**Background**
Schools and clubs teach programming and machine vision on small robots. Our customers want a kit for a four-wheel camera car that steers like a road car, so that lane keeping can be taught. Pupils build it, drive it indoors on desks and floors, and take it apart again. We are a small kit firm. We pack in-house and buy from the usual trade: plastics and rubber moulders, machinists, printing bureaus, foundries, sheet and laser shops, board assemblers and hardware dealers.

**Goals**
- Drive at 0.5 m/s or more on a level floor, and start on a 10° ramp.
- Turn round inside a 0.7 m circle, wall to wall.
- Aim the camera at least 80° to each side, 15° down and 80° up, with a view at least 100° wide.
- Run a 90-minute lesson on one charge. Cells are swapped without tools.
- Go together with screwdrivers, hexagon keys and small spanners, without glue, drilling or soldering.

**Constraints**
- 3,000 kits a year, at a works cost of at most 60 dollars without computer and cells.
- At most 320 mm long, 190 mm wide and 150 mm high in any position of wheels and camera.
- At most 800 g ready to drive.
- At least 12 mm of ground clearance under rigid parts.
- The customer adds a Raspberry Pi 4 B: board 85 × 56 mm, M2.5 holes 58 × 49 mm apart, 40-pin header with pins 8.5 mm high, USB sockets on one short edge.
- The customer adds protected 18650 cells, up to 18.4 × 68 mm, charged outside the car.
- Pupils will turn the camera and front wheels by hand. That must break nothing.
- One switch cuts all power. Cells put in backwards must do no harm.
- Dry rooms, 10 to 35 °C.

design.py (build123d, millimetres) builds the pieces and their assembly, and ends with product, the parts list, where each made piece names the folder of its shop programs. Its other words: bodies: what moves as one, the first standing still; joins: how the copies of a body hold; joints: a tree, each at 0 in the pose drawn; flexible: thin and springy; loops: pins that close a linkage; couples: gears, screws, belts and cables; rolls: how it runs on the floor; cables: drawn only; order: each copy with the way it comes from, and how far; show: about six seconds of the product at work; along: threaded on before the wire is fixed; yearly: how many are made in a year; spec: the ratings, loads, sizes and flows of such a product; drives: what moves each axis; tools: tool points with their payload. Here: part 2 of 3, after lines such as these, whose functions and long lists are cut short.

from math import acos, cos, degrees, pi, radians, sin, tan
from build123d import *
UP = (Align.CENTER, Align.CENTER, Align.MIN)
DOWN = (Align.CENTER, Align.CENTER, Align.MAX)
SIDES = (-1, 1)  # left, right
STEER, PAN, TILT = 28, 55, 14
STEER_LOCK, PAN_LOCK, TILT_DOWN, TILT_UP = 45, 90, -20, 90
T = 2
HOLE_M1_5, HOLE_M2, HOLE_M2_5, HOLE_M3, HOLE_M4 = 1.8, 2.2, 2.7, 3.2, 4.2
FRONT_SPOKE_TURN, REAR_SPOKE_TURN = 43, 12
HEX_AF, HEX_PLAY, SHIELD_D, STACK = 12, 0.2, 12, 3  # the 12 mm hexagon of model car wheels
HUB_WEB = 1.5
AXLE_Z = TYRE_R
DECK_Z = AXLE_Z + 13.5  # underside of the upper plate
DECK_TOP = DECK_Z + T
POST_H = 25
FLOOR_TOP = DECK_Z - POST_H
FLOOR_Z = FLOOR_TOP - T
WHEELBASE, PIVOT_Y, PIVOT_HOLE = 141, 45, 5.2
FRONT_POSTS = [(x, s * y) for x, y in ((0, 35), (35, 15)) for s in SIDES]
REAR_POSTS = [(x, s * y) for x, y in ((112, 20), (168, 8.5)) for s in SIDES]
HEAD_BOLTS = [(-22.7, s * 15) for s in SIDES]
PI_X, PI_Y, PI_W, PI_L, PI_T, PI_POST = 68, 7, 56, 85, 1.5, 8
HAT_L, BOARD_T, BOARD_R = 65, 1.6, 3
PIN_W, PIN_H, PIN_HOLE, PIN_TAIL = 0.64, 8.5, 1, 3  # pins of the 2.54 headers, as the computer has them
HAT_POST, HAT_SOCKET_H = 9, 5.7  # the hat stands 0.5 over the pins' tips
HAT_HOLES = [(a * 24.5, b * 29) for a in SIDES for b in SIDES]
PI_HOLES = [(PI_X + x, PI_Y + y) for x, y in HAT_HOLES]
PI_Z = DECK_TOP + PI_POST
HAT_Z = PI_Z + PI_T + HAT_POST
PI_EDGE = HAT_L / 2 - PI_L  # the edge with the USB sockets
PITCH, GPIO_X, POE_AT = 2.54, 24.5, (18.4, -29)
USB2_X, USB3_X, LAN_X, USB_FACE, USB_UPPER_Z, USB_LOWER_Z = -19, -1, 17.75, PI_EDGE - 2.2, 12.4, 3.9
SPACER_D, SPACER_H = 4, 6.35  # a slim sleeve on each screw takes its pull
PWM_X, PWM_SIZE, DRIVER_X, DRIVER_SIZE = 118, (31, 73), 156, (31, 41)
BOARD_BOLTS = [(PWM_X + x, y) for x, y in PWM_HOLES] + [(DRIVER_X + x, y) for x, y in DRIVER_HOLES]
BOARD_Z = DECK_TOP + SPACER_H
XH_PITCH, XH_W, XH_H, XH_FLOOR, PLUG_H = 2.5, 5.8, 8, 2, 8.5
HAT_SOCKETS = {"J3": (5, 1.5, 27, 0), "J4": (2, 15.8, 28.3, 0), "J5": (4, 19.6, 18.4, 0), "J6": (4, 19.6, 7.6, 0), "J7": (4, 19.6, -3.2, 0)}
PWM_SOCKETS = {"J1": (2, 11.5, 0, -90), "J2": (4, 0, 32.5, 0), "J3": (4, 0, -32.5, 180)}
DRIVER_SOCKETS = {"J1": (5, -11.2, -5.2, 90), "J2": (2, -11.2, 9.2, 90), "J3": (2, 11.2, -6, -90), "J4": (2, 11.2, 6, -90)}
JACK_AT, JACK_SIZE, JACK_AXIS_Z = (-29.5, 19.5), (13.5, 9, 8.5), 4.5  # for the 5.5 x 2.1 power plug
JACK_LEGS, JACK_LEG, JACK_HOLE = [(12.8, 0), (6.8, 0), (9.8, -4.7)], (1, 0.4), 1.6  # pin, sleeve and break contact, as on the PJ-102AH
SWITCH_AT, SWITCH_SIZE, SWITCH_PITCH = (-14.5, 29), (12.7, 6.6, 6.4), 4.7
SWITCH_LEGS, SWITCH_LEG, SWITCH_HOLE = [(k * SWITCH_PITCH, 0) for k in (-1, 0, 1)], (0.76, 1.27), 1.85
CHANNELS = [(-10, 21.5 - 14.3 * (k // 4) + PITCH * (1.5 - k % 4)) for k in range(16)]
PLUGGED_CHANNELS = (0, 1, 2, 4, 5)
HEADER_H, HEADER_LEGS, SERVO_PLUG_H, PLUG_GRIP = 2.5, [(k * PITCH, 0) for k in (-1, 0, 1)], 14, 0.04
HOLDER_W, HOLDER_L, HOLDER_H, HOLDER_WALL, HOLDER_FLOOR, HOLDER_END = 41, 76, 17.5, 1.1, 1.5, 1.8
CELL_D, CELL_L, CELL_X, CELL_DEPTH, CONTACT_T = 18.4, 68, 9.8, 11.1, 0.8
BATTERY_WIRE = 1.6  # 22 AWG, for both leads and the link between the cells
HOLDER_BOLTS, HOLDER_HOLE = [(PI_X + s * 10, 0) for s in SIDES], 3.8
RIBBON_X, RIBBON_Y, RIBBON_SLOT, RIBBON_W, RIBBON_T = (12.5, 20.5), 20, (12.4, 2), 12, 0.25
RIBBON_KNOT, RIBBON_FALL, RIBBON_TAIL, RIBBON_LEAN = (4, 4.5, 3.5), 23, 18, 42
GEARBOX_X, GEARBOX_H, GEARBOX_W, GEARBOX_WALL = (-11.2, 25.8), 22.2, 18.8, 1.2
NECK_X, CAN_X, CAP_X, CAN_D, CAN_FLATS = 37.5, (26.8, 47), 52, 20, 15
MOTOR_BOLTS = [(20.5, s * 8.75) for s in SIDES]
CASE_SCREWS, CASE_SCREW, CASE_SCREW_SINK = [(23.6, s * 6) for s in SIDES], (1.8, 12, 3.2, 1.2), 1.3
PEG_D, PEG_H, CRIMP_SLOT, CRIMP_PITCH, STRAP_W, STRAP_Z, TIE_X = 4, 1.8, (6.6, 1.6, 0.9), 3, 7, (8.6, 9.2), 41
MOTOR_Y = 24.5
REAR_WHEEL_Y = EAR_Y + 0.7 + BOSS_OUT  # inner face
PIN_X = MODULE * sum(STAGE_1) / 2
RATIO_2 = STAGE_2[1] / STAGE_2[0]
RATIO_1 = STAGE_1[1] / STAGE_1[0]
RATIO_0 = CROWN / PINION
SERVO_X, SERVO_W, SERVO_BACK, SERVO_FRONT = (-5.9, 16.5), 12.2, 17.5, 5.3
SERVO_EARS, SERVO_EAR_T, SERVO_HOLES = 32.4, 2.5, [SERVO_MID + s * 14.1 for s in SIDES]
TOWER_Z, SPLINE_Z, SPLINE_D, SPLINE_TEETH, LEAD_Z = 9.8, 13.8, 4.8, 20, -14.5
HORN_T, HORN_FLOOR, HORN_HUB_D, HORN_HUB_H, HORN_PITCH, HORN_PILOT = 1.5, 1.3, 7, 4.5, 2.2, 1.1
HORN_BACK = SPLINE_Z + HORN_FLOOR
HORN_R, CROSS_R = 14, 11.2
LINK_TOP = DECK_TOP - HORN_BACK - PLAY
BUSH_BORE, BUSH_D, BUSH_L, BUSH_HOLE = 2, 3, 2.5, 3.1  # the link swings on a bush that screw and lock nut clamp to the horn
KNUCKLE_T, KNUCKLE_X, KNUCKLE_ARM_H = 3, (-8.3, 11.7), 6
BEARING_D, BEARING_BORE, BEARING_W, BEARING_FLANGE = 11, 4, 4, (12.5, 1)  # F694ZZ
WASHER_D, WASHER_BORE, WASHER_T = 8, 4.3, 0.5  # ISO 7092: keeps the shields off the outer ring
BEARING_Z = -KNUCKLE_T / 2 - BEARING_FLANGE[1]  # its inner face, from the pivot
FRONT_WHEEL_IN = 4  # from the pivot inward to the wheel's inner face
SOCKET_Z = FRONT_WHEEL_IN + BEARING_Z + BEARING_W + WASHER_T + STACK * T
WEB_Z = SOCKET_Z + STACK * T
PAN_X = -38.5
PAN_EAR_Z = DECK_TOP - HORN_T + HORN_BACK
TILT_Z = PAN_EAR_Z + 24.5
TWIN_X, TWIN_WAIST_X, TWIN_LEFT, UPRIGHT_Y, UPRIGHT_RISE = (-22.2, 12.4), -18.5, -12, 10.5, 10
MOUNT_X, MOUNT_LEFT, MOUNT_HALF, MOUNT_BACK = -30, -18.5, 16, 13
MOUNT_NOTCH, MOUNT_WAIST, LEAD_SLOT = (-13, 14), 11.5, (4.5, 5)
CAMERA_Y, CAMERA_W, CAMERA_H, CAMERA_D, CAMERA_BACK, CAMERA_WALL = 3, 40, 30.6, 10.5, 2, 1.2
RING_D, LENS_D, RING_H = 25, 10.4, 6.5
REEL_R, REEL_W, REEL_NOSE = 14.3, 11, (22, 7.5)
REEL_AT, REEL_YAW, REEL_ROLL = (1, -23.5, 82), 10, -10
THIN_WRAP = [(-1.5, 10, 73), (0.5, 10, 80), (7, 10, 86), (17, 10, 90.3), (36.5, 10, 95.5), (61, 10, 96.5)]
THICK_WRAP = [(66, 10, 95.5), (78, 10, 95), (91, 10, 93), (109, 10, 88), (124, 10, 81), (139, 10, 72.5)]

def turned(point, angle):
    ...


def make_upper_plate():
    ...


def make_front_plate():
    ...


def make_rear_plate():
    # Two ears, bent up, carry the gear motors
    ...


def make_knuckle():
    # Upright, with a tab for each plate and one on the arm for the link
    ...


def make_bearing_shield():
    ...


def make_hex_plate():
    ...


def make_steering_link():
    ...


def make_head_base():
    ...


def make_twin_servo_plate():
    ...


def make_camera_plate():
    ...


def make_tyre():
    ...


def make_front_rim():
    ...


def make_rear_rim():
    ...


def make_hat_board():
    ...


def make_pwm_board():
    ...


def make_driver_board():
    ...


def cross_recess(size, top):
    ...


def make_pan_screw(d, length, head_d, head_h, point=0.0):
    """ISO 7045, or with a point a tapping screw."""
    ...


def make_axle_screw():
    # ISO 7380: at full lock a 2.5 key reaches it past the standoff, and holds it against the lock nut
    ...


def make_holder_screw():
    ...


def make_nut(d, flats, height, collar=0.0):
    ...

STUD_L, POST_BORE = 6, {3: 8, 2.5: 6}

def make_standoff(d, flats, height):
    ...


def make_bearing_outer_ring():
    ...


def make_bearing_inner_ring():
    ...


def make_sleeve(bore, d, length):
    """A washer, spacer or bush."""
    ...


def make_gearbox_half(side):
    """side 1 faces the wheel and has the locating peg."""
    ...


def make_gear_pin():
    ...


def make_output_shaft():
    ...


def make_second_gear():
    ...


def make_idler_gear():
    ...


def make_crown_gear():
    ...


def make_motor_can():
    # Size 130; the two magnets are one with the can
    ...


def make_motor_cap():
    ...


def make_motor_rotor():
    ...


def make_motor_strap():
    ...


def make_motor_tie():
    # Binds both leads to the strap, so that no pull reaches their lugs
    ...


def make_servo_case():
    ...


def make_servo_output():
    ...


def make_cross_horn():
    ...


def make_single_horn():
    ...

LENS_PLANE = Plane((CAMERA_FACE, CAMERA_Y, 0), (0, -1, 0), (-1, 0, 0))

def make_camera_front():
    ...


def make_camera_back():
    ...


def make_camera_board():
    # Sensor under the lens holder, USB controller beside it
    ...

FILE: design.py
def make_camera_ring():
    r = RING_D / 2
    with BuildPart() as ring:
        with BuildSketch(Plane.XZ):
            Polygon((7, 0), (r, 0), (r, 1), (r - 0.6, 1.8), (r - 1.2, 1.8), (r - 1.3, 3), (r - 1.8, 3.6), (r - 2.3, 3.6), (r - 2.4, 4.8),
                    (r - 3.2, RING_H - 0.7), (LENS_D / 2 + 0.8, RING_H), (LENS_D / 2, RING_H - 0.4), (LENS_D / 2, 3), (7, 3), align=None)
        revolve(axis=Axis.Z)
    return ring.part


def make_camera_lens():
    foot = CAMERA_BACK + 4.5 - CAMERA_D - 0.5
    with BuildPart() as lens:
        with BuildSketch(Plane.XZ):
            with BuildLine():
                body = Polyline((0, RING_H - 1), (0, foot), (6, foot), (6, 3), (LENS_D / 2, 3), (LENS_D / 2, RING_H - 0.8), (4.3, RING_H - 0.8), (3.2, RING_H - 1.8))
                RadiusArc(body @ 1, body @ 0, -7)
            make_face()
        revolve(axis=Axis.Z)
    return lens.part


CLIP_W = 6


def make_camera_clip():
    # Sprung jaw that grips the camera plate
    back = MOUNT_X + T
    with BuildPart() as clip:
        with BuildSketch(Plane.XZ) as side:
            Polygon((MOUNT_X, MOUNT_WAIST), (back + 1, MOUNT_WAIST), (back + 1, 0), (back, -2), (back, -6), (back + 1.2, -8), (back + 2.6, -6), (back + 3.4, 10),
                    (back + 6.5, 15.5), (back + 5, 17), (back + 2, 15), (MOUNT_X, 15), align=None)
            fillet([v for v in side.vertices() if v.X > back + 1.5], 0.8)
        extrude(amount=CLIP_W / 2, both=True)
    return clip.part


def make_cable_reel():
    nose_x, nose_z = REEL_NOSE
    with BuildPart() as reel:
        for s in SIDES:
            with BuildSketch(Plane.XY.offset(s * REEL_W / 2)):
                Circle(REEL_R)
                with PolarLocations(0, 2):
                    Polygon((0, REEL_R), (-nose_x + 1.5, REEL_R - 1), (-nose_x, REEL_R - 2.5), (-nose_x, nose_z), (-8, nose_z - 2.5), align=None)
            extrude(amount=-s * 2.4)
            with Locations(Plane((0, 0, s * REEL_W / 2), (1, 0, 0), (0, 0, s))):
                Cone(REEL_R, REEL_R - 1.2, 0.7, align=UP)
                with Locations((0, 0, 0.7)):
                    Cylinder(9.6, 0.3, align=DOWN, mode=Mode.SUBTRACT)
                    Cylinder(2, 1, align=DOWN, mode=Mode.SUBTRACT)
                    Cylinder(1.5, 2, align=DOWN)
                with PolarLocations(0, 2):
                    with Locations((-16.5, 9.6)):
                        with GridLocations(1.6, 0, 3, 1):
                            Box(0.6, 3.4, 0.6, mode=Mode.SUBTRACT)
            extrude(cross_recess(2, s * (REEL_W / 2 + 0.7)), amount=-s * 0.6, mode=Mode.SUBTRACT)
        Cylinder(REEL_R - 1.5, REEL_W - 1)  # the wound lead
        with PolarLocations(0, 2):
            with Locations((-nose_x + 2, nose_z + 2.2)):  # the guides that the lead leaves by
                Box(4, 4.4, REEL_W - 1)
                Cylinder(1.2, 5, rotation=(0, 90, 0), mode=Mode.SUBTRACT)
        with Locations((REEL_R + 2, -2.5, REEL_W / 2 - 1)):
            Cylinder(3.4, 2)
            Cylinder(2, 2, mode=Mode.SUBTRACT)
    return reel.part


USB_PLUG, USB_GRIP = (12, 4.5), (14.5, 16, 7.6)


def make_usb_plug():
    # USB type A; its shell points to +y
    with BuildPart() as plug:
        Box(*USB_GRIP, align=(Align.CENTER, Align.MAX, Align.CENTER))
        fillet(plug.edges().filter_by(Axis.Z).group_by(Axis.Y)[0], 3.5)
        fillet([e for e in plug.edges().filter_by(Plane.XY) if e.center().Y < -0.1], 1.2)
        with Locations((0, -USB_GRIP[1], 0)):
            Box(6, 3, 4.4, mode=Mode.SUBTRACT)
        Box(USB_PLUG[0], 12, USB_PLUG[1], align=(Align.CENTER, Align.MIN, Align.CENTER))
        with Locations((0, 3, 0.9)):
            Box(11.3, 9, 2, align=(Align.CENTER, Align.MIN, Align.CENTER), mode=Mode.SUBTRACT)
    return plug.part


# ---------------------------------------------------------------- bought: computer, about the middle of its holes

def make_computer_board():
    with BuildPart() as pcb:
        with BuildSketch():
            with Locations((0, PI_EDGE + PI_L / 2)):
                RectangleRounded(PI_W, PI_L, BOARD_R)
            with Locations(*HAT_HOLES):
                Circle(HOLE_M2_5 / 2, mode=Mode.SUBTRACT)
        extrude(amount=PI_T)
    return pcb.part


FRONTWARD = (Align.CENTER, Align.MIN, Align.MIN)


def make_usb_shell():
    with BuildPart() as shell:
        Box(13.2, 17.2, 15.8, align=FRONTWARD)
        Box(14.6, 0.4, 16.3, align=FRONTWARD)
        for z in (USB_LOWER_Z, USB_UPPER_Z):
            with Locations((0, 0, z)):
                Box(USB_PLUG[0] - PLUG_GRIP, 20, USB_PLUG[1] - PLUG_GRIP, mode=Mode.SUBTRACT)
        with Locations(*[(s * 3, 5, 15.8) for s in SIDES]):  # spring fingers
            Box(2.4, 6, 0.6, mode=Mode.SUBTRACT)
        with Locations(*[(s * 6.6, 6, z) for s in SIDES for z in (USB_LOWER_Z, USB_UPPER_Z)]):
            Box(0.5, 7, 1.8, mode=Mode.SUBTRACT)
    return shell.part


def make_usb_tongue():
    with BuildPart() as tongue:
        with Locations((0, 1, 0.9)):
            Box(11.1, 9, 1.8, align=(Align.CENTER, Align.MIN, Align.CENTER))
    return tongue.part


def make_network_shell():
    with BuildPart() as shell:
        Box(16, 21.3, 13.5, align=FRONTWARD)
        with Locations((0, 0, 1)):
            Box(13.4, 15, 10.8, align=FRONTWARD, mode=Mode.SUBTRACT)
    return shell.part


LAN_LAMPS = [(s * 4.9, 0.3, 1.6) for s in SIDES]


def make_network_lamp():
    with BuildPart() as lamp:
        Box(2.6, 2, 1.4, align=FRONTWARD)
    return lamp.part


def make_network_insert():
    # RJ45
    with BuildPart() as insert:
        with Locations((0, 0.3, 1)):
            Box(13.4, 14.7, 10.8, align=FRONTWARD)
        with Locations((0, 0, 4)):
            Box(11.8, 14, 7, align=FRONTWARD, mode=Mode.SUBTRACT)
        with Locations((0, 0, 1.5)):
            Box(6.2, 14, 3, align=FRONTWARD, mode=Mode.SUBTRACT)
        with Locations(*LAN_LAMPS):
            add(make_network_lamp(), mode=Mode.SUBTRACT)
    return insert.part


def make_edge_socket(width, depth):
    """USB C or micro HDMI, open to -x."""
    with BuildPart() as socket:
        with BuildSketch(Plane.YZ):
            with Locations((0, 1.6)):
                RectangleRounded(width, 3.2, 1.1)
        extrude(amount=depth)
        with BuildSketch(Plane.YZ):
            with Locations((0, 1.6)):
                RectangleRounded(width - 0.7, 2.5, 0.8)
                Rectangle(width - 2.6, 0.7, mode=Mode.SUBTRACT)
        extrude(amount=depth - 2, mode=Mode.SUBTRACT)
    return socket.part


def make_audio_socket():
    with BuildPart() as socket:
        Box(12.5, 7, 6, align=(Align.MIN, Align.CENTER, Align.MIN))
        with Locations(Plane.YZ * Pos(0, 3)):
            Cylinder(3, 2.5, align=DOWN)
            Cylinder(1.75, 20, mode=Mode.SUBTRACT)
    return socket.part


def make_film_socket():
    # For the 15-way flat lead of a camera or a display
    with BuildPart() as socket:
        Box(20.6, 4, 4.3, align=UP)
        with Locations((0, 0, 4.3)):  # the latch
            Box(22, 3, 1.2, align=UP)
        with Locations((0, 0, 1.5)):
            Box(16.4, 0.6, 5, align=UP, mode=Mode.SUBTRACT)
    return socket.part


def make_chip(length, width, height):
    with BuildPart() as chip:
        Box(length, width, height, align=UP)
        chamfer(chip.faces().sort_by(Axis.Z)[-1].edges(), 0.3)
    return chip.part


def make_bridge_chip():
    # HTSSOP 24
    with BuildPart() as chip:
        add(make_chip(4.4, 7.8, 1.2))
        with GridLocations(0, 0.65, 1, 12):
            Box(6.4, 0.25, 0.5, align=UP)
    return chip.part


def make_pin_header(rows):
    with BuildPart() as header:
        Box(2 * PITCH, rows * PITCH, HEADER_H, align=UP)
        with GridLocations(PITCH, PITCH, 2, rows):
            Box(PIN_W, PIN_W, PIN_H, align=UP)
    return header.part


# ---------------------------------------------------------------- bought: sockets and plugs

def make_gpio_socket():
    # Its bores are open at both ends; the pins enter by 5.2
    with BuildPart() as socket:
        Box(2 * PITCH, 20 * PITCH, HAT_SOCKET_H, align=DOWN)
        with GridLocations(PITCH, PITCH, 2, 20):
            Box(0.7, 0.7, HAT_SOCKET_H, align=DOWN, mode=Mode.SUBTRACT)
    return socket.part


def xh_length(ways):
    return (ways - 1) * XH_PITCH + 4.9


def make_socket(ways):
    # Surface-mounted; its solder tails point to -y
    length = xh_length(ways)
    with BuildPart() as socket:
        Box(length, XH_W, XH_H, align=UP)
        Box(length + 2, XH_W - 2.4, XH_H - 2.5, align=UP)
        with Locations((0, 0, XH_FLOOR)):
            Box(length - 1.6, XH_W - 1.6, XH_H, align=UP, mode=Mode.SUBTRACT)
        with Locations(*[(s * (ways - 1) * XH_PITCH / 2, XH_W / 2, XH_H) for s in SIDES]):  # keyways
            Box(1.2, 2, 4, align=DOWN, mode=Mode.SUBTRACT)
        with GridLocations(XH_PITCH, 0, ways, 1):
            Box(0.64, 0.64, XH_H - 1, align=UP)
            Box(0.64, XH_W / 2 + 1.6, 0.5, align=(Align.CENTER, Align.MAX, Align.MIN))
    return socket.part


def make_plug(ways):
    length = xh_length(ways)
    with BuildPart() as plug:
        Box(length - 1.6 + PLUG_GRIP, XH_W - 1.6 + PLUG_GRIP, PLUG_H, align=UP)
        with Locations((0, 0, PLUG_H)):
            Box(length - 0.2, XH_W - 1.6, 0.9, align=DOWN)
            with GridLocations(XH_PITCH, 0, ways, 1):
                Box(1.8, 2.4, 2, align=DOWN, mode=Mode.SUBTRACT)
        with Locations(*[(s * (ways - 1) * XH_PITCH / 2, XH_W / 2 - 0.6, PLUG_H) for s in SIDES]):  # keys
            Box(1, 0.9, 6, align=DOWN)
        with GridLocations(XH_PITCH, 0, ways, 1):
            Box(0.7, 0.7, XH_H - XH_FLOOR - 0.5, align=UP, mode=Mode.SUBTRACT)
    return plug.part


def make_servo_header():
    with BuildPart() as header:
        Box(3 * PITCH, PITCH - 0.1, HEADER_H, align=UP)
        with Locations((0, 0, -PIN_TAIL)), Locations(*HEADER_LEGS):
            Box(PIN_W, PIN_W, PIN_TAIL + PIN_H, align=UP)
    return header.part


def make_servo_plug():
    with BuildPart() as plug:
        Box(3 * PITCH + 0.2, PITCH - 0.1, SERVO_PLUG_H, align=UP)
        chamfer(plug.edges().filter_by(Axis.Z).group_by(Axis.Y)[-1], 0.5)
        with GridLocations(PITCH, 0, 3, 1):
            Box(PIN_W - PLUG_GRIP, PIN_W - PLUG_GRIP, 7, align=UP, mode=Mode.SUBTRACT)
            with Locations((0, 0, SERVO_PLUG_H)):
                Box(1.7, 1.5, 2, align=DOWN, mode=Mode.SUBTRACT)
    return plug.part


def make_power_jack():
    with BuildPart() as jack:
        Box(*JACK_SIZE, align=(Align.MIN, Align.CENTER, Align.MIN))
        chamfer(jack.edges().filter_by(Axis.X).group_by(Axis.Z)[-1], 0.4)
        with Locations(Plane.YZ * Pos(0, JACK_AXIS_Z)):
            Cylinder((5.5 - PLUG_GRIP) / 2, 9.5, align=UP, mode=Mode.SUBTRACT)
            with Locations((0, 0, 1)):
                Cylinder(1, 9, align=UP)
        with Locations((0, 0, -PIN_TAIL)), Locations(*JACK_LEGS):
            Box(*JACK_LEG, PIN_TAIL + 1.5, align=UP)
    return jack.part


POWER_PLUG_L = 30


def make_power_plug():
    with BuildPart() as plug:
        with BuildSketch(Plane.XZ):
            Polygon((0, -POWER_PLUG_L), (2.2, -POWER_PLUG_L), (2.9, -21), (4.1, -19), (4.3, -1.5), (3.7, -1), (0, -1), align=None)
        revolve(axis=Axis.Z)
        with BuildSketch():  # finger flats
            RegularPolygon(3.8, 6, major_radius=False, rotation=30)
        extrude(amount=-POWER_PLUG_L, mode=Mode.INTERSECT)
    return plug.part


def make_plug_barrel():
    with BuildPart() as barrel:
        with BuildSketch(Plane.XZ):
            Polygon((0, -1), (3.3, -1), (3.3, -0.4), (2.75, -0.4), (2.75, 9), (1.05, 9), (1.05, 0), (0, 0), align=None)
        revolve(axis=Axis.Z)
    return barrel.part


def make_slide_switch():
    with BuildPart() as switch:
        Box(*SWITCH_SIZE, align=UP)
        with Locations((2, SWITCH_SIZE[1] / 2, SWITCH_SIZE[2] / 2)):
            Box(3.8, 4, 3.8, align=(Align.CENTER, Align.MIN, Align.CENTER))
        with Locations(*SWITCH_LEGS):
            Box(*SWITCH_LEG, PIN_TAIL, align=DOWN)
    return switch.part


def make_wrap(path, d, pitch):
    """A strip 0.5 thick, wound round the path."""
    spine = Edge.make_spline([Vector(p) for p in path])
    turns = round(spine.length / pitch)
    steps, width = 8 * (turns - 1), 0.92
    rails = [[], [], [], []]
    for k in range(steps + 1):
        for rail, (r, along) in zip(rails, ((d / 2, 0), (d / 2, width), (d / 2 - 0.5, width), (d / 2 - 0.5, 0))):
            t = (k / 8 + along) / turns
            rail.append(spine @ t + Vector(0, r, 0).rotate(Axis((0, 0, 0), spine % t), 45 * k))
    edges = [Edge.make_spline(rail, parameters=list(range(steps + 1))) for rail in rails]
    faces = [Face.make_surface_from_curves(a, b) for a, b in zip(edges, edges[1:] + edges[:1])]
    ends = [Face(Wire.make_polygon([rail[k] for rail in rails])) for k in (0, -1)]
    strip = Solid(Shell(faces + ends))
    with BuildPart() as wrap:
        add(strip if strip.volume > 0 else Solid(strip.wrapped.Reversed()))
    return wrap.part


# ---------------------------------------------------------------- bought: battery, hanging from z = 0

HOLDER_IN = HOLDER_L / 2 - HOLDER_END
SPRING_L = 2 * HOLDER_IN - CELL_L - CONTACT_T


def make_holder():
    inner = HOLDER_W / 2 - HOLDER_WALL
    with BuildPart() as holder:
        Box(HOLDER_W, HOLDER_L, HOLDER_H, align=DOWN)
        with Locations((0, 0, -HOLDER_FLOOR)):
            Box(2 * inner, 2 * HOLDER_IN, HOLDER_H, align=DOWN, mode=Mode.SUBTRACT)
        with BuildSketch(Plane.XZ) as end:
            Rectangle(HOLDER_W, HOLDER_H, align=(Align.CENTER, Align.MAX))
            fillet(end.vertices().group_by(Axis.Y)[0], 4.5)
        extrude(amount=HOLDER_L, both=True, mode=Mode.INTERSECT)
        with BuildSketch(Plane.XZ):  # lips that the cells snap past
            for s in SIDES:
                Polygon(*[(s * x, -CELL_DEPTH - z) for x, z in ((inner + 0.6, 0), (inner, 0), (inner - 0.2, 1.5), (inner - 0.9, 3.8), (inner + 0.1, 5.6), (inner + 0.6, 5.6))][::s], align=None)
            Polygon((0.5, -1), (-0.5, -1), (-0.5, -CELL_DEPTH - 1.5), (-1.1, -CELL_DEPTH - 3.8), (0, -HOLDER_H), (1.1, -CELL_DEPTH - 3.8), (0.5, -CELL_DEPTH - 1.5), align=None)
        extrude(amount=8, both=True)
        for s in SIDES:
            with Locations(Plane((0, s * HOLDER_L / 2, -CELL_DEPTH), (1, 0, 0), (0, s, 0))):
                with GridLocations(2 * CELL_X, 0, 2, 1):
                    Cone(5, 4.6, 0.8, align=UP)
                    Cylinder(1.3, 2 * HOLDER_END, mode=Mode.SUBTRACT)
            with Locations((0, s * HOLDER_L / 2, 1.5 - CELL_DEPTH)):
                Box(1, 2 * HOLDER_END, 7.5, mode=Mode.SUBTRACT)
        with Locations(*[(x - PI_X, y, -HOLDER_FLOOR) for x, y in HOLDER_BOLTS]):
            Cone(3.36, 3.36 - HOLDER_FLOOR, HOLDER_FLOOR, align=UP, mode=Mode.SUBTRACT)
    return holder.part


def make_plus_contact():
    # An eyelet; z points into the holder
    with BuildPart() as contact:
        Cylinder(3.5, CONTACT_T, align=UP)
        Cylinder(1.3, HOLDER_END + 0.8, align=DOWN)
        with Locations((0, 0, -HOLDER_END - 0.8)):
            Cone(2, 2.6, 0.5, align=DOWN)
        Hole(1)
    return contact.part


def make_minus_spring():
    # Conical spring, 10 long when free
    with BuildPart() as spring:
        Cone(4.5, 3, SPRING_L, align=UP)
        Cylinder(1.3, HOLDER_END + 0.3, align=DOWN)
        with Locations((0, 0, 0.6)):
            Cone(3.7, 2.3, SPRING_L - 0.6, align=UP, mode=Mode.SUBTRACT)
    return spring.part


def make_cell():
    with BuildPart() as cell:
        Cylinder(CELL_D / 2, CELL_L - 1.2, align=UP)
        chamfer(cell.edges().filter_by(GeomType.CIRCLE), 0.4)
        Cylinder(3.3, CELL_L, align=UP)
    return cell.part


def make_ribbon():
    # Knotted under the plate, it runs over it, round the holder's rear wall and behind both cells; its tail, 25 past the wall, pulls them out
    gap = 0.03 + RIBBON_T / 2
    slot, inner, top, floor = HOLDER_W / 2 + gap, HOLDER_W / 2 - HOLDER_WALL - gap, T + RIBBON_T / 2, -HOLDER_FLOOR - gap
    run = [(-slot, -RIBBON_KNOT[2]), (-slot, top), (slot, top), (slot, 1 - HOLDER_H), (inner, 1 - HOLDER_H), (inner, floor), (-inner, floor), (-inner, -RIBBON_FALL)]
    with BuildPart() as ribbon:
        with BuildSketch(Plane.XZ):
            for (x0, z0), (x1, z1) in zip(run, run[1:]):
                with Locations(((x0 + x1) / 2, (z0 + z1) / 2)):
                    Rectangle(abs(x1 - x0) + RIBBON_T, abs(z1 - z0) + RIBBON_T)
            with Locations(run[-1]):
                Rectangle(RIBBON_T, RIBBON_TAIL, rotation=-RIBBON_LEAN, align=(Align.CENTER, Align.MAX))
        extrude(amount=RIBBON_W / 2, both=True)
        with BuildSketch(Plane.XZ.offset(-RIBBON_W / 2)):
            with Locations((RIBBON_T / 2 - slot, 0)):
                RectangleRounded(RIBBON_KNOT[0], RIBBON_KNOT[2], 1.4, align=Align.MAX)
        extrude(amount=RIBBON_KNOT[1])
    return ribbon.part


# ---------------------------------------------------------------- places

FLIP = Rot(180, 0, 0)
OUTWARD = {s: Rot(-90 * s, 0, 0) for s in SIDES}  # z points out of that side of the car
STEERING_SERVO = Pos(0, 0, DECK_TOP) * FLIP
STEERING_HORN = Pos(0, 0, DECK_TOP) * Rot(0, 0, STEER) * FLIP
LINK = Pos(*turned((-HORN_R, 0), STEER), LINK_TOP - T)
LINK_PIN = STEERING_HORN * Pos(-HORN_R, 0, HORN_BACK)  # on the horn's back; z points down
KNUCKLES = {s: Pos(0, s * PIVOT_Y, AXLE_Z) * Rot(0, 0, STEER) for s in SIDES}
HUBS = {s: KNUCKLES[s] * OUTWARD[s] for s in SIDES}
FRONT_WHEELS = {s: HUBS[s] * Pos(0, 0, -FRONT_WHEEL_IN) * Rot(0, 0, FRONT_SPOKE_TURN) for s in SIDES}
MOTORS = {s: Pos(WHEELBASE, s * MOTOR_Y, AXLE_Z) * OUTWARD[s] for s in SIDES}
REAR_WHEELS = {s: Pos(WHEELBASE, s * REAR_WHEEL_Y, AXLE_Z) * OUTWARD[s] for s in SIDES}
HEAD = Pos(PAN_X, 0, 0) * Rot(0, 0, PAN)
PAN_SERVO = HEAD * Pos(0, 0, PAN_EAR_Z) * Rot(0, 180, 0)
PAN_OUTPUT = Pos(PAN_X, 0, PAN_EAR_Z) * Rot(0, 180, 0)
SIDEWAYS = Location(Plane((0, UPRIGHT_Y, 0), (-1, 0, 0), (0, 1, 0)))
TILT_SERVO = HEAD * Pos(0, 0, TILT_Z) * SIDEWAYS
CAMERA = HEAD * Pos(0, 0, TILT_Z) * Rot(0, TILT, 0)
TILT_OUTPUT = CAMERA * SIDEWAYS * Rot(0, 0, 90)
SERVOS, OUTPUTS = (STEERING_SERVO, PAN_SERVO, TILT_SERVO), (STEERING_HORN, PAN_OUTPUT, TILT_OUTPUT)
HOLDER = Pos(PI_X, 0, DECK_Z)
CELL_ENDS = {s: HOLDER * Pos(s * CELL_X, s * HOLDER_IN, -CELL_DEPTH) * OUTWARD[-s] for s in SIDES}  # the plus ends
SPRING_ENDS = {s: HOLDER * Pos(s * CELL_X, -s * HOLDER_IN, -CELL_DEPTH) * OUTWARD[s] for s in SIDES}
PI = Pos(PI_X, PI_Y, PI_Z + PI_T)
HAT, PWM, DRIVER = (Pos(x, y, z + BOARD_T) for x, y, z in ((PI_X, PI_Y, HAT_Z), (PWM_X, 0, BOARD_Z), (DRIVER_X, 0, BOARD_Z)))
SOCKETS = {f"{name} {ref}": (ways, top * Pos(x, y) * Rot(0, 0, turn))
           for name, top, sockets in (("hat", HAT, HAT_SOCKETS), ("pwm", PWM, PWM_SOCKETS), ("driver", DRIVER, DRIVER_SOCKETS))
           for ref, (ways, x, y, turn) in sockets.items()}
SPARE_SOCKETS = ("hat J6", "hat J7", "pwm J3")
SOCKET_NAMES = {n: [key for key, (ways, _) in SOCKETS.items() if ways == n] for n in (2, 4, 5)}
PLUG_NAMES = {n: [key for key in keys if key not in SPARE_SOCKETS] for n, keys in SOCKET_NAMES.items()}
HEADERS = {k: PWM * Pos(*CHANNELS[k]) for k in PLUGGED_CHANNELS}
POWER_PLUG = HAT * Pos(*JACK_AT, JACK_AXIS_Z) * Rot(0, 90, 0)
USB_PLUG_AT = PI * Pos(USB3_X, USB_FACE - 2, USB_UPPER_Z)
REEL = Pos(REEL_AT) * Rot(0, 0, REEL_YAW) * OUTWARD[-1] * Rot(0, 0, REEL_ROLL)

if __name__ == "__main__":
    knuckle, shield, hex_plate = make_knuckle(), make_bearing_shield(), make_hex_plate()
    tyre, front_rim, rear_rim = make_tyre(), make_front_rim(), make_rear_rim()
    m2_screw, m2_nut = make_pan_screw(2, 8, 4, 1.6), make_nut(2, 4, 1.6)
    hat_screw, board_screw, m2_5_nut = make_pan_screw(2.5, 6, 5, 2.1), make_pan_screw(2.5, 12, 5, 2.1), make_nut(2.5, 5, 1.25)
    post_screw, head_screw, motor_screw = (make_pan_screw(3, length, 5.6, 2.4) for length in (8, 10, 25))
    holder_screw, m3_nut, motor_nut = make_holder_screw(), make_nut(3, 5.5, 2.4), make_nut(3, 5.5, 2.4, 1.6)
    axle_screw, lock_nut = make_axle_screw(), make_nut(4, 7, 3.2, 1.8)
    horn_screw, spline_screw = make_pan_screw(1.5, 5, 2.8, 1.2, 1.2), make_pan_screw(2, 6, 3.8, 1.6, 1.6)
    long_post, short_post, hat_post = make_standoff(3, 4.75, POST_H), make_standoff(2.5, 4.5, PI_POST), make_standoff(2.5, 4.5, HAT_POST)
    outer_ring, inner_ring = make_bearing_outer_ring(), make_bearing_inner_ring()
    washer, spacer = make_sleeve(WASHER_BORE, WASHER_D, WASHER_T), make_sleeve(HOLE_M2_5, SPACER_D, SPACER_H)
    outer_half, inner_half, gear_pin = make_gearbox_half(1), make_gearbox_half(-1), make_gear_pin()
    shaft, second_gear, idler_gear, crown_gear = make_output_shaft(), make_second_gear(), make_idler_gear(), make_crown_gear()
    can, cap, rotor, strap = make_motor_can(), make_motor_cap(), make_motor_rotor(), make_motor_strap()
    case_screw, tie = make_pan_screw(*CASE_SCREW), make_motor_tie()
    servo_case, servo_output, cross_horn = make_servo_case(), make_servo_output(), make_cross_horn()
    usb_shell, usb_tongue, hdmi = make_usb_shell(), make_usb_tongue(), make_edge_socket(6.6, 7.5)
    lamp, film_socket = make_network_lamp(), make_film_socket()
    sockets, plugs = {n: make_socket(n) for n in SOCKET_NAMES}, {n: make_plug(n) for n in PLUG_NAMES}
    header, servo_plug = make_servo_header(), make_servo_plug()
    cell, contact, spring, ribbon = make_cell(), make_plus_contact(), make_minus_spring(), make_ribbon()
    assembly = Compound(children=[
        Pos(0, 0, DECK_Z) * make_upper_plate(),  # Upper plate-1
        Pos(0, 0, FLOOR_Z) * make_front_plate(),  # Front plate-1

        Pos(0, 0, FLOOR_Z) * make_rear_plate(),  # Rear plate-1
        *[Pos(x, y, FLOOR_TOP) * long_post for x, y in FRONT_POSTS + REAR_POSTS],  # Long standoff
        *[Pos(x, y, DECK_TOP) * post_screw for x, y in FRONT_POSTS + REAR_POSTS],  # Standoff screw
        *[Pos(x, y, FLOOR_Z) * FLIP * m3_nut for x, y in FRONT_POSTS + REAR_POSTS],  # Standoff nut
        *[m * outer_half for m in MOTORS.values()],  # Gearbox outer half
        *[m * inner_half for m in MOTORS.values()],  # Gearbox inner half
        *[m * Pos(PIN_X, 0) * gear_pin for m in MOTORS.values()],  # Gear pin
        *[m * shaft for m in MOTORS.values()],  # Output shaft
        *[m * Pos(PIN_X, 0) * second_gear for m in MOTORS.values()],  # Second gear
        *[m * idler_gear for m in MOTORS.values()],  # Idler gear
        *[m * Pos(PIN_X, 0) * crown_gear for m in MOTORS.values()],  # Crown gear
        *[m * can for m in MOTORS.values()],  # Motor can
        *[m * cap for m in MOTORS.values()],  # Motor cap
        *[m * rotor for m in MOTORS.values()],  # Motor rotor
        *[m * strap for m in MOTORS.values()],  # Motor strap
        *[m * tie for m in MOTORS.values()],  # Motor tie
        *[m * Pos(x, y, GEARBOX_W / 2 - CASE_SCREW_SINK) * case_screw for m in MOTORS.values() for x, y in CASE_SCREWS],  # Gearbox screw
        *[m * Pos(x, y, GEARBOX_W / 2 + T) * motor_screw for m in MOTORS.values() for x, y in MOTOR_BOLTS],  # Motor screw
        *[m * Pos(x, y, -GEARBOX_W / 2) * FLIP * motor_nut for m in MOTORS.values() for x, y in MOTOR_BOLTS],  # Motor nut
        *[w * rear_rim for w in REAR_WHEELS.values()],  # Rear rim
        *[w * front_rim for w in FRONT_WHEELS.values()],  # Front rim
        *[w * tyre for w in (*FRONT_WHEELS.values(), *REAR_WHEELS.values())],  # Tyre
        *[k * OUTWARD[-1] * Pos(0, 0, -KNUCKLE_T / 2) * knuckle for k in KNUCKLES.values()],  # Knuckle
        *[h * Pos(0, 0, BEARING_Z) * outer_ring for h in HUBS.values()],  # Bearing outer ring
        *[h * Pos(0, 0, BEARING_Z) * inner_ring for h in HUBS.values()],  # Bearing inner ring
        *[h * Pos(0, 0, BEARING_Z) * FLIP * axle_screw for h in HUBS.values()],  # Axle screw
        *[h * Pos(0, 0, BEARING_Z + BEARING_W) * washer for h in HUBS.values()],  # Axle washer
        *[w * Pos(0, 0, SOCKET_Z + (k - STACK) * T) * shield for w in FRONT_WHEELS.values() for k in range(STACK)],  # Bearing shield
        *[w * Pos(0, 0, SOCKET_Z + k * T) * hex_plate for w in FRONT_WHEELS.values() for k in range(STACK)],  # Hex plate
        *[w * Pos(0, 0, WEB_Z + HUB_WEB) * lock_nut for w in FRONT_WHEELS.values()],  # Lock nut
        LINK * make_steering_link(),  # Steering link-1
        LINK_PIN * Pos(0, 0, -HORN_T) * FLIP * m2_screw,  # Link screw-1
        LINK_PIN * make_sleeve(BUSH_BORE, BUSH_D, BUSH_L),  # Link bush-1
        LINK_PIN * Pos(0, 0, BUSH_L) * make_nut(2, 4, 1.6, 0.6),  # Link nut-1
        *[s * servo_case for s in SERVOS],  # Servo case
        *[o * servo_output for o in OUTPUTS],  # Servo output
        *[s * Pos(x, 0, -SERVO_EAR_T) * FLIP * m2_screw for s in SERVOS for x in SERVO_HOLES],  # Servo screw
        *[s * Pos(x, 0, T) * m2_nut for s in SERVOS for x in SERVO_HOLES],  # Servo nut
        STEERING_HORN * Pos(0, 0, HORN_BACK) * make_single_horn(),  # Single horn-1
        *[o * Pos(0, 0, HORN_BACK) * cross_horn for o in OUTPUTS[1:]],  # Cross horn
        *[o * Pos(0, 0, HORN_BACK) * spline_screw for o in OUTPUTS],  # Spline screw
        *[o * Pos(s * CROSS_R, 0, HORN_BACK - HORN_T - T) * FLIP * horn_screw for o in OUTPUTS[1:] for s in SIDES],  # Horn screw
        Pos(0, 0, DECK_TOP) * make_head_base(),  # Head base-1
        *[Pos(x, y, DECK_TOP + T) * head_screw for x, y in HEAD_BOLTS],  # Head screw
        *[Pos(x, y, DECK_Z) * FLIP * m3_nut for x, y in HEAD_BOLTS],  # Head nut
        HEAD * Pos(0, 0, PAN_EAR_Z - T) * make_twin_servo_plate(),  # Twin servo plate-1
        CAMERA * make_camera_plate(),  # Camera plate-1
        CAMERA * make_camera_front(),  # Camera front-1
        CAMERA * make_camera_back(),  # Camera back-1
        CAMERA * make_camera_board(),  # Camera board-1
        CAMERA * make_camera_clip(),  # Camera clip-1
        CAMERA * Location(LENS_PLANE.offset(0.5)) * make_camera_ring(),  # Camera ring-1
        CAMERA * Location(LENS_PLANE.offset(0.5)) * make_camera_lens(),  # Camera lens-1
        REEL * make_cable_reel(),  # Cable reel-1
        USB_PLUG_AT * make_usb_plug(),  # USB plug-1
        HOLDER * make_holder(),  # Battery holder-1
        *[e * contact for e in CELL_ENDS.values()],  # Plus contact
        *[e * spring for e in SPRING_ENDS.values()],  # Minus contact
        *[e * Pos(0, 0, SPRING_L) * cell for e in SPRING_ENDS.values()],  # Cell
        *[HOLDER * Pos(0, s * RIBBON_Y) * ribbon for s in SIDES],  # Ribbon
        *[Pos(x, y, DECK_Z - HOLDER_FLOOR) * FLIP * holder_screw for x, y in HOLDER_BOLTS],  # Holder screw
        *[Pos(x, y, DECK_TOP) * m3_nut for x, y in HOLDER_BOLTS],  # Holder nut
        *[Pos(x, y, DECK_TOP) * short_post for x, y in PI_HOLES],  # Short standoff
        *[PI * Pos(x, y) * hat_post for x, y in HAT_HOLES],  # Hat standoff
        *[Pos(x, y, DECK_Z) * FLIP * Rot(0, 0, 30) * m2_5_nut for x, y in PI_HOLES + BOARD_BOLTS],  # Board nut
        PI * Pos(0, 0, -PI_T) * make_computer_board(),  # Computer board-1
        *[PI * Pos(x, USB_FACE) * usb_shell for x in (USB2_X, USB3_X)],  # Computer USB shell
        *[PI * Pos(USB2_X, USB_FACE, z) * usb_tongue for z in (USB_LOWER_Z, USB_UPPER_Z)],  # Computer USB 2 tongue
        *[PI * Pos(USB3_X, USB_FACE, z) * usb_tongue for z in (USB_LOWER_Z, USB_UPPER_Z)],  # Computer USB 3 tongue
        PI * Pos(LAN_X, USB_FACE) * make_network_shell(),  # Computer network shell-1
        PI * Pos(LAN_X, USB_FACE) * make_network_insert(),  # Computer network socket-1
        *[PI * Pos(LAN_X, USB_FACE) * Pos(p) * lamp for p in LAN_LAMPS],  # Computer network lamp
        *[PI * Pos(x, y) * film_socket for x, y in ((-16.5, -14), (0, 28.5))],  # Computer film socket
        PI * Pos(-PI_W / 2 - 1.2, 21.3) * make_edge_socket(9, 7.4),  # Computer power socket-1
        *[PI * Pos(-PI_W / 2 - 1.2, y) * hdmi for y in (6.5, -7)],  # Computer HDMI socket
        PI * Pos(-PI_W / 2, -21.5) * make_audio_socket(),  # Computer audio socket-1
        PI * Pos(4.5, 3.2) * make_chip(15, 15, 2.4),  # Computer processor-1
        PI * Pos(4.5, -12.5) * make_chip(15, 10, 1),  # Computer memory-1
        PI * Pos(GPIO_X, 0) * make_pin_header(20),  # Computer header-1
        PI * Pos(POE_AT) * make_pin_header(2),  # Computer PoE header-1
        HAT * Pos(0, 0, -BOARD_T) * make_hat_board(),  # Hat board-1
        HAT * Pos(GPIO_X, 0, -BOARD_T) * make_gpio_socket(),  # Hat socket-1
        HAT * Pos(JACK_AT) * make_power_jack(),  # Power jack-1
        HAT * Pos(SWITCH_AT) * make_slide_switch(),  # Power switch-1
        *[HAT * Pos(x, y) * hat_screw for x, y in HAT_HOLES],  # Hat screw
        PWM * Pos(0, 0, -BOARD_T) * make_pwm_board(),  # PWM board-1
        DRIVER * Pos(0, 0, -BOARD_T) * make_driver_board(),  # Motor board-1
        DRIVER * make_bridge_chip(),  # Bridge chip-1
        *[Pos(x, y, BOARD_Z + BOARD_T) * board_screw for x, y in BOARD_BOLTS],  # Board screw
        *[Pos(x, y, DECK_TOP) * spacer for x, y in BOARD_BOLTS],  # Board spacer
        *[SOCKETS[key][1] * sockets[2] for key in SOCKET_NAMES[2]],  # Two-way socket
        *[SOCKETS[key][1] * sockets[4] for key in SOCKET_NAMES[4]],  # Four-way socket
        *[SOCKETS[key][1] * sockets[5] for key in SOCKET_NAMES[5]],  # Five-way socket
        *[SOCKETS[key][1] * Pos(0, 0, XH_FLOOR) * plugs[2] for key in PLUG_NAMES[2]],  # Two-way plug
        *[SOCKETS[key][1] * Pos(0, 0, XH_FLOOR) * plugs[4] for key in PLUG_NAMES[4]],  # Four-way plug
        *[SOCKETS[key][1] * Pos(0, 0, XH_FLOOR) * plugs[5] for key in PLUG_NAMES[5]],  # Five-way plug
        *[h * header for h in HEADERS.values()],  # Servo header
        *[h * Pos(0, 0, HEADER_H) * servo_plug for h in HEADERS.values()],  # Servo plug
        POWER_PLUG * make_power_plug(),  # Power plug-1
        POWER_PLUG * make_plug_barrel(),  # Power plug barrel-1
        Pos() * make_wrap(THIN_WRAP, 5.6, 5),  # Thin wrap-1
        Pos() * make_wrap(THICK_WRAP, 9, 5.5),  # Thick wrap-1
    ])


# ---------------------------------------------------------------- product

def at(place, x=0.0, y=0.0, z=0.0):
    return [round(v, 3) for v in (place * Pos(x, y, z)).position]


def way(place, x=0.0, y=0.0, z=0.0):
    return [round(v, 5) for v in (place * Pos(x, y, z)).position - place.position]


def copies(name, first, last=None):
    return [f"{name}-{k}" for k in range(first, (last or first) + 1)]


def ones(*names, k=1):
    return [f"{name}-{k}" for name in names]


def put(names, direction=None, travel=30):
    return {"put": names, "from": direction, "travel": travel} if direction else {"put": names}


def made(folder, material, finish):
    return {"folder": folder, "material": material, "finish": finish}


def unit(bought, parts):
    return {name: {"bought": bought, "material": material, "finish": finish, "grams": grams} for name, (material, finish, grams) in parts.items()}


def post_threads(d, pitch, height):
    return [{"male": True, "d": d, "pitch": pitch, "from": [0, 0, 0], "to": [0, 0, -STUD_L]},
            {"male": False, "d": d, "pitch": pitch, "from": [0, 0, height], "to": [0, 0, height - POST_BORE[d]]}]


ABOVE, BELOW = [0, 0, 1], [0, 0, -1]
ALUMINIUM, BLACK, ORANGE, RED, CREAM, YELLOW = "aluminium 5052-H32", "black plastic", "#ff5a1e plastic", "#e0401c plastic", "#efe6d8 plastic", "#f5df3a plastic"
CHARCOAL = "#2c2d31 plastic"
WAYS = {2: "Two-way", 4: "Four-way", 5: "Five-way"}
NUMBERED = ((1, -1, "left"), (2, 1, "right"))
GEAR_MOTOR = {
    "Gearbox outer half": ("ABS", YELLOW, 3), "Gearbox inner half": ("ABS", YELLOW, 3), "Gear pin": ("steel C45", "steel", 0.4),
    "Output shaft": ("acetal (POM)", "white plastic", 1.5), "Second gear": ("acetal (POM)", "white plastic", 0.6),
    "Idler gear": ("acetal (POM)", "white plastic", 0.7), "Crown gear": ("acetal (POM)", "white plastic", 0.4),
    "Motor can": ("steel DC01", "zinc steel", 11.5), "Motor cap": ("PA6", BLACK, 1.4), "Motor rotor": ("copper", "copper", 7), "Motor strap": ("PVC", "clear", 0.4),
    "Motor tie": ("PA6", BLACK, 0.1)}
CAMERA_PARTS = {
    "Camera front": ("ABS", CHARCOAL, 3), "Camera back": ("ABS", CHARCOAL, 2.5), "Camera board": ("FR4", "green plastic", 3),
    "Camera clip": ("ABS", CHARCOAL, 2), "Camera ring": ("ABS", "chrome", 1.5), "Camera lens": ("glass", "#0a0c10 plastic", 3)}
COMPUTER = {
    "Computer board": ("FR4", "#2f8a48 plastic", 20), "Computer USB shell": ("steel DC01", "nickel", 4.5),
    "Computer USB 2 tongue": ("PA6", BLACK, 0.2), "Computer USB 3 tongue": ("PA6", "blue plastic", 0.2),
    "Computer network shell": ("steel DC01", "nickel", 3), "Computer network socket": ("PA6", BLACK, 3),
    "Computer power socket": ("steel DC01", "nickel", 0.8), "Computer HDMI socket": ("steel DC01", "nickel", 0.5),
    "Computer audio socket": ("PA6", BLACK, 0.8), "Computer processor": ("copper", "nickel", 2.5),
    "Computer memory": ("bakelite", BLACK, 0.4), "Computer header": ("PA6", BLACK, 3), "Computer PoE header": ("PA6", BLACK, 0.3),
    "Computer network lamp": ("PC", "#b8c040 plastic", 0.01), "Computer film socket": ("PA6", CHARCOAL, 0.5)}
COMPUTER_COPIES = ones(*COMPUTER) + ones("Computer USB shell", "Computer USB 2 tongue", "Computer USB 3 tongue", "Computer HDMI socket",
                                         "Computer network lamp", "Computer film socket", k=2)
SOCKET_COPY = {key: f"{WAYS[n]} socket-{k + 1}" for n, keys in SOCKET_NAMES.items() for k, key in enumerate(keys)}
PLUG_COPY = {key: f"{WAYS[n]} plug-{k + 1}" for n, keys in PLUG_NAMES.items() for k, key in enumerate(keys)}
BOARD_COPY = {"hat": "Hat board-1", "pwm": "PWM board-1", "driver": "Motor board-1"}
SOLDERED = {name: [copy for key, copy in SOCKET_COPY.items() if key.startswith(name)] for name in BOARD_COPY}
SOLDERED["hat"] += ones("Power jack", "Power switch")
SOLDERED["driver"] += ones("Bridge chip")
SOLDERED["pwm"] += copies("Servo header", 1, len(HEADERS))

# Each gear of a rear drive: its piece, its place from the output shaft, and its ratio to the gear before
GEAR_TRAIN = [("second gear", "Second gear", PIN_X, -RATIO_2), ("idler gear", "Idler gear", 0, -RATIO_2),
              ("crown gear", "Crown gear", PIN_X, -RATIO_1), ("rotor", "Motor rotor", 0, RATIO_0)]
bodies, joints, couples = {"frame": []}, [], []
for k, s, side in NUMBERED:
    bodies[f"{side} knuckle"] = ones("Knuckle", "Bearing outer ring", k=k)
    bodies[f"{side} front wheel"] = (ones("Front rim", "Tyre", "Bearing inner ring", "Axle screw", "Axle washer", "Lock nut", k=k)
                                     + copies("Bearing shield", STACK * (k - 1) + 1, STACK * k) + copies("Hex plate", STACK * (k - 1) + 1, STACK * k))
    bodies[f"{side} rear wheel"] = ones("Rear rim", "Output shaft", k=k) + copies("Tyre", k + 2)
    joints += [
        {"name": f"{side} pivot", "type": "hinge", "on": "frame", "moves": f"{side} knuckle", "at": at(KNUCKLES[s]), "axis": ABOVE},
        {"name": f"{side} hub", "type": "hinge", "on": f"{side} knuckle", "moves": f"{side} front wheel", "at": at(HUBS[s]), "axis": way(KNUCKLES[s], y=-1)},
        {"name": f"{side} drive", "type": "hinge", "on": "frame", "moves": f"{side} rear wheel", "at": at(MOTORS[s]), "axis": [0, -1, 0]}]
    joint_before, copy_before = f"{side} drive", f"Output shaft-{k}"
    for name, piece, x, ratio in GEAR_TRAIN:
        bodies[f"{side} {name}"] = copies(piece, k)
        joints.append({"name": f"{side} {name}", "type": "hinge", "on": "frame", "moves": f"{side} {name}", "at": at(MOTORS[s], x),
                       "axis": [-s, 0, 0] if name == "rotor" else [0, -1, 0]})
        couples.append({"follows": f"{side} {name}", "drive": joint_before, "ratio": ratio, "between": [f"{piece}-{k}", copy_before], "unit": True})
        joint_before, copy_before = f"{side} {name}", f"{piece}-{k}"
bodies["horn"] = ones("Servo output", "Single horn", "Spline screw", "Link screw", "Link bush", "Link nut")
bodies["link"] = ones("Steering link")
bodies["head"] = ones("Twin servo plate") + copies("Servo case", 2, 3) + copies("Servo screw", 3, 6) + copies("Servo nut", 3, 6)
bodies["camera"] = ones("Camera plate", *CAMERA_PARTS) + ones("Servo output", "Spline screw", k=3) + copies("Cross horn", 2) + copies("Horn screw", 3, 4)
joints += [
    {"name": "steer", "type": "hinge", "on": "frame", "moves": "horn", "at": at(STEERING_SERVO, z=TOWER_Z), "axis": ABOVE, "range": [-STEER_LOCK - STEER, STEER_LOCK - STEER]},
    {"name": "link pivot", "type": "hinge", "on": "horn", "moves": "link", "at": at(LINK, z=T / 2), "axis": ABOVE},
    {"name": "pan", "type": "hinge", "on": "frame", "moves": "head", "at": at(PAN_SERVO, z=TOWER_Z), "axis": ABOVE, "range": [-PAN_LOCK - PAN, PAN_LOCK - PAN]},
    {"name": "tilt", "type": "hinge", "on": "head", "moves": "camera", "at": at(TILT_SERVO, z=TOWER_Z), "axis": way(HEAD, y=1), "range": [TILT_DOWN - TILT, TILT_UP - TILT]}]


def pin(key, k):
    """Where wire k leaves the plug in that socket."""
    ways, place = SOCKETS[key]
    return at(place, (k - (ways - 1) / 2) * XH_PITCH, 0, XH_FLOOR + PLUG_H - 1)


def servo_pin(channel, k):
    """0 ground, 1 supply, 2 signal."""
    return at(HEADERS[channel], (k - 1) * PITCH, 0, HEADER_H + SERVO_PLUG_H - 1)


def on_frame(point, direction):
    return ["frame", list(point), list(direction)]


def on_head(point, *direction):
    """The direction is the head's own."""
    return ["head", list(point), way(HEAD, *direction)]


def wire(colour, *through, d=1.1):
    return {"d": d, "finish": f"{colour} plastic", "through": list(through)}


def in_wrap(path, k, count, r):
    """Wire k of count, on a circle of radius r inside a wrap."""
    spine, (y, z) = Edge.make_spline([Vector(p) for p in path]), turned((r, 0), 360 * k / count)
    return [on_frame([round(v, 2) for v in spine @ t + Vector(0, y, 0) + (spine % t).cross(Vector(0, z, 0))], [round(v, 3) for v in spine % t]) for t in (0, 0.12, 0.25, 0.5, 0.75, 1)]


def shifted(point, x=0.0, y=0.0, z=0.0):
    return [point[0] + x, point[1] + y, point[2] + z]


# Rails
#   7.4 V (8.4 full), 5 A: two protected cells, power plug, then on the hat a 5 A fuse, the switch and a FET that blocks reversed cells;
#     feeds the converter and, through a 2 A fuse and the five-way jumper, the motor driver
#   5 V, 5 A: converter on the hat, which rides through dips and stops only under 5 V; feeds the computer (header) and, through a 2.5 A fuse,
#     the white sockets, so the PWM driver and three servos (two-way jumper)
#   3.3 V, 0.1 A: a regulator each on hat and PWM driver, for their chips and the sensor headers; the four-way jumper takes I2C to the PWM driver
# Loads
#   steering, pan, tilt servo, 0.8 A stalled each, own potentiometer: PWM channels 0, 1, 2, by their three-wire leads
#   left, right gear motor, 5 ohm: DRV8834 bridges A and B, by red and black leads. Each bridge chops at 0.85 A by itself, whatever the battery
#     and the 50 Hz of its speed line; direction from the hat (five-way jumper), speed, to a mean of 6 V, from PWM channels 4 and 5 (two-wire jumper)
#   camera: the computer's upper USB 3 socket, by the lead through the reel
# The hat's switch cuts all rails; there are no brakes, wheel encoders or fans.
SERVO_COLOURS = ("#5a3020", "#d02818", "#f0a020")
cables = []
for k, colour in enumerate(SERVO_COLOURS):  # the servos' leads are 250 long
    spread, end = (k - 1) * 1.1, servo_pin(0, k)
    cables.append(wire(colour, on_frame(at(STEERING_SERVO, SERVO_X[0], spread, LEAD_Z), [-1, 0, 0]), on_frame([-10, 4.5 - spread, 64], [0, 1, 0]),
                       on_frame([-4.5, 8.7 - spread, 67], [0.6, 0, 1]), *in_wrap(THIN_WRAP, 2.5 + k, 9, 1.8), *in_wrap(THICK_WRAP, 5 + k, 18, 3.5),
                       on_frame([147 + spread / 2, 15.5, 75 + spread], [0, 1, 0.3]), on_frame(shifted(end, 6, 0, 6 - spread), [-1, 0.1, 0]), on_frame(end, BELOW), d=1))
    # Those of the head drop behind it and hang in a bight under the camera plate's sweep, which the pan takes up
    for channel, servo in ((1, PAN_SERVO), (2, TILT_SERVO)):
        side, end = 2 * channel - 3, servo_pin(channel, k)
        cables.append(wire(colour, on_head(at(servo, SERVO_X[0], spread, LEAD_Z), 1, 0, 0), on_head(at(HEAD, 20 + side * 0.6, 3 + spread, 65), 0, 0, -1),
                           on_frame([-11, 14 + spread, 58 - side * 0.6], [1, 0.2, 0]), *in_wrap(THIN_WRAP, 2.5 + 3 * channel + k, 9, 1.8),
                           on_frame([70, 16.5 + 1.1 * k, 94.5 + side], [1, 0.3, -0.1]), on_frame(shifted(end, -7, 0, 13), [1, 0.1, -0.8]), on_frame(end, BELOW), d=1))
for k, colour in enumerate(("#d02818", "#7a3090", "black", "#f0c020", "white")):
    start, end = pin("hat J3", k), pin("driver J1", k)
    cables.append(wire(colour, on_frame(start, ABOVE), on_frame([57 + 1.4 * k, 20, 87], [-0.4, -1, 0.3]), *in_wrap(THICK_WRAP, k - 5.5, 14, 3.35),
                       on_frame([145, 2 + 1.3 * (k - 2), 72], [0.2, -1, 0]), on_frame(end, BELOW), d=1.3))
for k, colour in enumerate(("white", "#f0c020", "#d02818", "black")):
    start, end = pin("hat J5", k), pin("pwm J2", k)
    cables.append(wire(colour, on_frame(start, ABOVE), on_frame([100 + k, 33 + k, 88 - k], [1, 0.3, 0]), on_frame(end, BELOW)))
for k, colour in enumerate(("#d02818", "black")):
    start, end = pin("hat J4", k), pin("pwm J1", k)
    cables.append(wire(colour, on_frame(start, ABOVE), on_frame([99, 18 + 1.5 * k, 83], [0.7, -1, -0.1]), on_frame([120, 1 - 1.5 * k, 77], [1, -0.3, -0.2]), on_frame(end, BELOW), d=1.4))
for k, colour in enumerate(("white", "black")):
    start, end = servo_pin(4 + k, 2), pin("driver J2", 1 - k)
    cables.append(wire(colour, on_frame(start, ABOVE), on_frame([122, 18 + 1.2 * k, 76], [1, 0.3, -0.2]), on_frame([138, 17 + 1.2 * k, 71], [1, -0.4, 0]), on_frame(end, BELOW)))
for (n, s, side), key, rise in zip(NUMBERED, ("driver J3", "driver J4"), (69, 72)):
    for k, colour in enumerate(("#d02818", "black")):
        start, lug = pin(key, k), at(MOTORS[s], CAN_X[1] + 2, 5 - 10 * k, -CAN_FLATS / 2 - 2)
        cables.append(wire(colour, on_frame(start, ABOVE), on_frame([175 + 3 * n, start[1], rise + 1.4 * k], [1, 0, -0.2]), on_frame([183 + 5 * n + 1.4 * k, start[1] / 2, 56], BELOW),
                           on_frame([175.5 + 1.5 * k, s * 8, 39], [-0.3, s * 0.3, -1]), on_frame(at(MOTORS[s], TIE_X, 0.8 - 1.6 * k, -STRAP_Z[1] - 0.8), [1, 0, 0]),
                           on_frame(lug, [1, 0, 0]), d=1.4))
for k, (colour, end) in enumerate((("#d02818", CELL_ENDS[1]), ("black", SPRING_ENDS[-1]))):
    lug = at(end, z=-HOLDER_END - 1)
    cables.append(wire(colour, on_frame(at(POWER_PLUG, 0, 1.6 * k - 0.8, -POWER_PLUG_L), [-1, 0, 0]), on_frame([2, 20, 71 - 1.7 * k], [0.2, -1, -0.6]),
                       on_frame([18, 14, 60 - 1.7 * k], [1, 0.2, -0.4]), on_frame([37.5, 30.5 + 1.8 * k, 49], [0.3, 0, -1]),
                       on_frame([44.5, 35, 42 - 1.7 * k], [0.2, 1, -0.3]), on_frame([lug[0] - 7, 45 + k, 39 - 1.7 * k], [1, 0.2, -0.2]), on_frame(lug, [0, -1, 0]), d=BATTERY_WIRE))
SERIES_LINK = (at(CELL_ENDS[-1], 3.4, 0, CONTACT_T), at(SPRING_ENDS[1], -4, 0, CONTACT_T))  # the cells lie in series, rim to rim of two contacts
cables.append(wire("black", *[on_frame(end, [1, 0, 0]) for end in SERIES_LINK], d=BATTERY_WIRE))
REEL_GUIDE = (REEL_NOSE[0], REEL_NOSE[1] + 2.2)
cables.append(wire("black", ["camera", at(CAMERA, MOUNT_X + 7, MOUNT_NOTCH[0] + LEAD_SLOT[0] / 2, LEAD_SLOT[1]), way(CAMERA, x=1)],
                   on_head(at(HEAD, 2, -14, 93), 1, -0.2, 0), on_frame(at(REEL, -REEL_GUIDE[0] + 3, REEL_GUIDE[1]), way(REEL, x=1)), d=2.2))
cables.append(wire("black", on_frame(at(REEL, REEL_GUIDE[0] - 3, -REEL_GUIDE[1]), way(REEL, x=1)), on_frame([35, -35, 68], [0.3, -1, 0]), on_frame([42, -54, 68.5], [0.5, -1, 0]),
                   on_frame([60, -72.5, 70], [1, -0.2, 0]), on_frame(at(USB_PLUG_AT, 0, 1.5 - USB_GRIP[1]), [0, 1, 0]), d=2.2))

TILT_OUT = way(HEAD, y=1)
TILT_IN = way(HEAD, y=-1)
# The knuckles stand in the front plate by their own weight, and rise with it into upper plate and link
front_unit = [put(ones("Front plate")), put(copies("Long standoff", 1, 4), ABOVE), put(copies("Standoff nut", 1, 4), BELOW)]
for k, s, side in NUMBERED:
    inward = way(HUBS[s], z=-1)
    front_unit += [{"group": f"{side} knuckle", "steps": [put(copies("Knuckle", k)), put(ones("Bearing outer ring", "Bearing inner ring", k=k), inward), put(copies("Axle screw", k), inward)]},
                   put([f"@{side} knuckle"], ABOVE, 40)]
order = [
    put(ones("Upper plate")),
    put(copies("Short standoff", 1, 4), ABOVE), put(copies("Board nut", 1, 4), BELOW),
    put(ones("Battery holder") + copies("Plus contact", 1, 2) + copies("Minus contact", 1, 2), BELOW),
    put(copies("Holder screw", 1, 2), BELOW), put(copies("Holder nut", 1, 2), ABOVE),
    {"put": copies("Ribbon", 1, 2), "in_place": "threaded"},
    put(ones("Servo case", "Servo output"), ABOVE), put(copies("Servo screw", 1, 2), ABOVE), put(copies("Servo nut", 1, 2), BELOW),
    {"group": "linkage", "steps": [put(ones("Single horn")), put(ones("Link screw"), ABOVE), *[put(ones(piece), BELOW) for piece in ("Link bush", "Steering link", "Link nut")]]},
    put(["@linkage"], BELOW), put(ones("Spline screw"), BELOW),
    {"group": "front unit", "steps": front_unit}, put(["@front unit"], BELOW, 40),
    put(copies("Long standoff", 5, 8), BELOW), put(copies("Standoff screw", 1, 8), ABOVE),
    put(COMPUTER_COPIES, ABOVE), put(copies("Hat standoff", 1, 4), ABOVE),
    {"group": "hat", "steps": [put(ones("Hat board")), put(SOLDERED["hat"], ABOVE), put(ones("Hat socket"), BELOW)]},
    put(["@hat"], ABOVE), put(copies("Hat screw", 1, 4), ABOVE),
    put(copies("Board spacer", 1, 8), ABOVE),
    {"group": "PWM driver", "steps": [put(ones("PWM board")), *[put([copy], ABOVE) for copy in SOLDERED["pwm"]]]}, put(["@PWM driver"], ABOVE),
    {"group": "motor driver", "steps": [put(ones("Motor board")), put(SOLDERED["driver"], ABOVE)]}, put(["@motor driver"], ABOVE),
    put(copies("Board screw", 1, 8), ABOVE), put(copies("Board nut", 5, 12), BELOW),
    {"group": "rear unit", "steps": [put(ones("Rear plate"))] + [step for k, s, _ in NUMBERED for step in (
        {"put": ones(*GEAR_MOTOR, k=k) + copies("Gearbox screw", 2 * k - 1, 2 * k), "path": [[0, -s * (PEG_H + 0.4), 0], [0, 0, 40]]},
        put(copies("Motor screw", 2 * k - 1, 2 * k), [0, s, 0]), put(copies("Motor nut", 2 * k - 1, 2 * k), [0, -s, 0], 8))]},
    put(["@rear unit"], BELOW, 40), put(copies("Standoff nut", 5, 8), BELOW)]
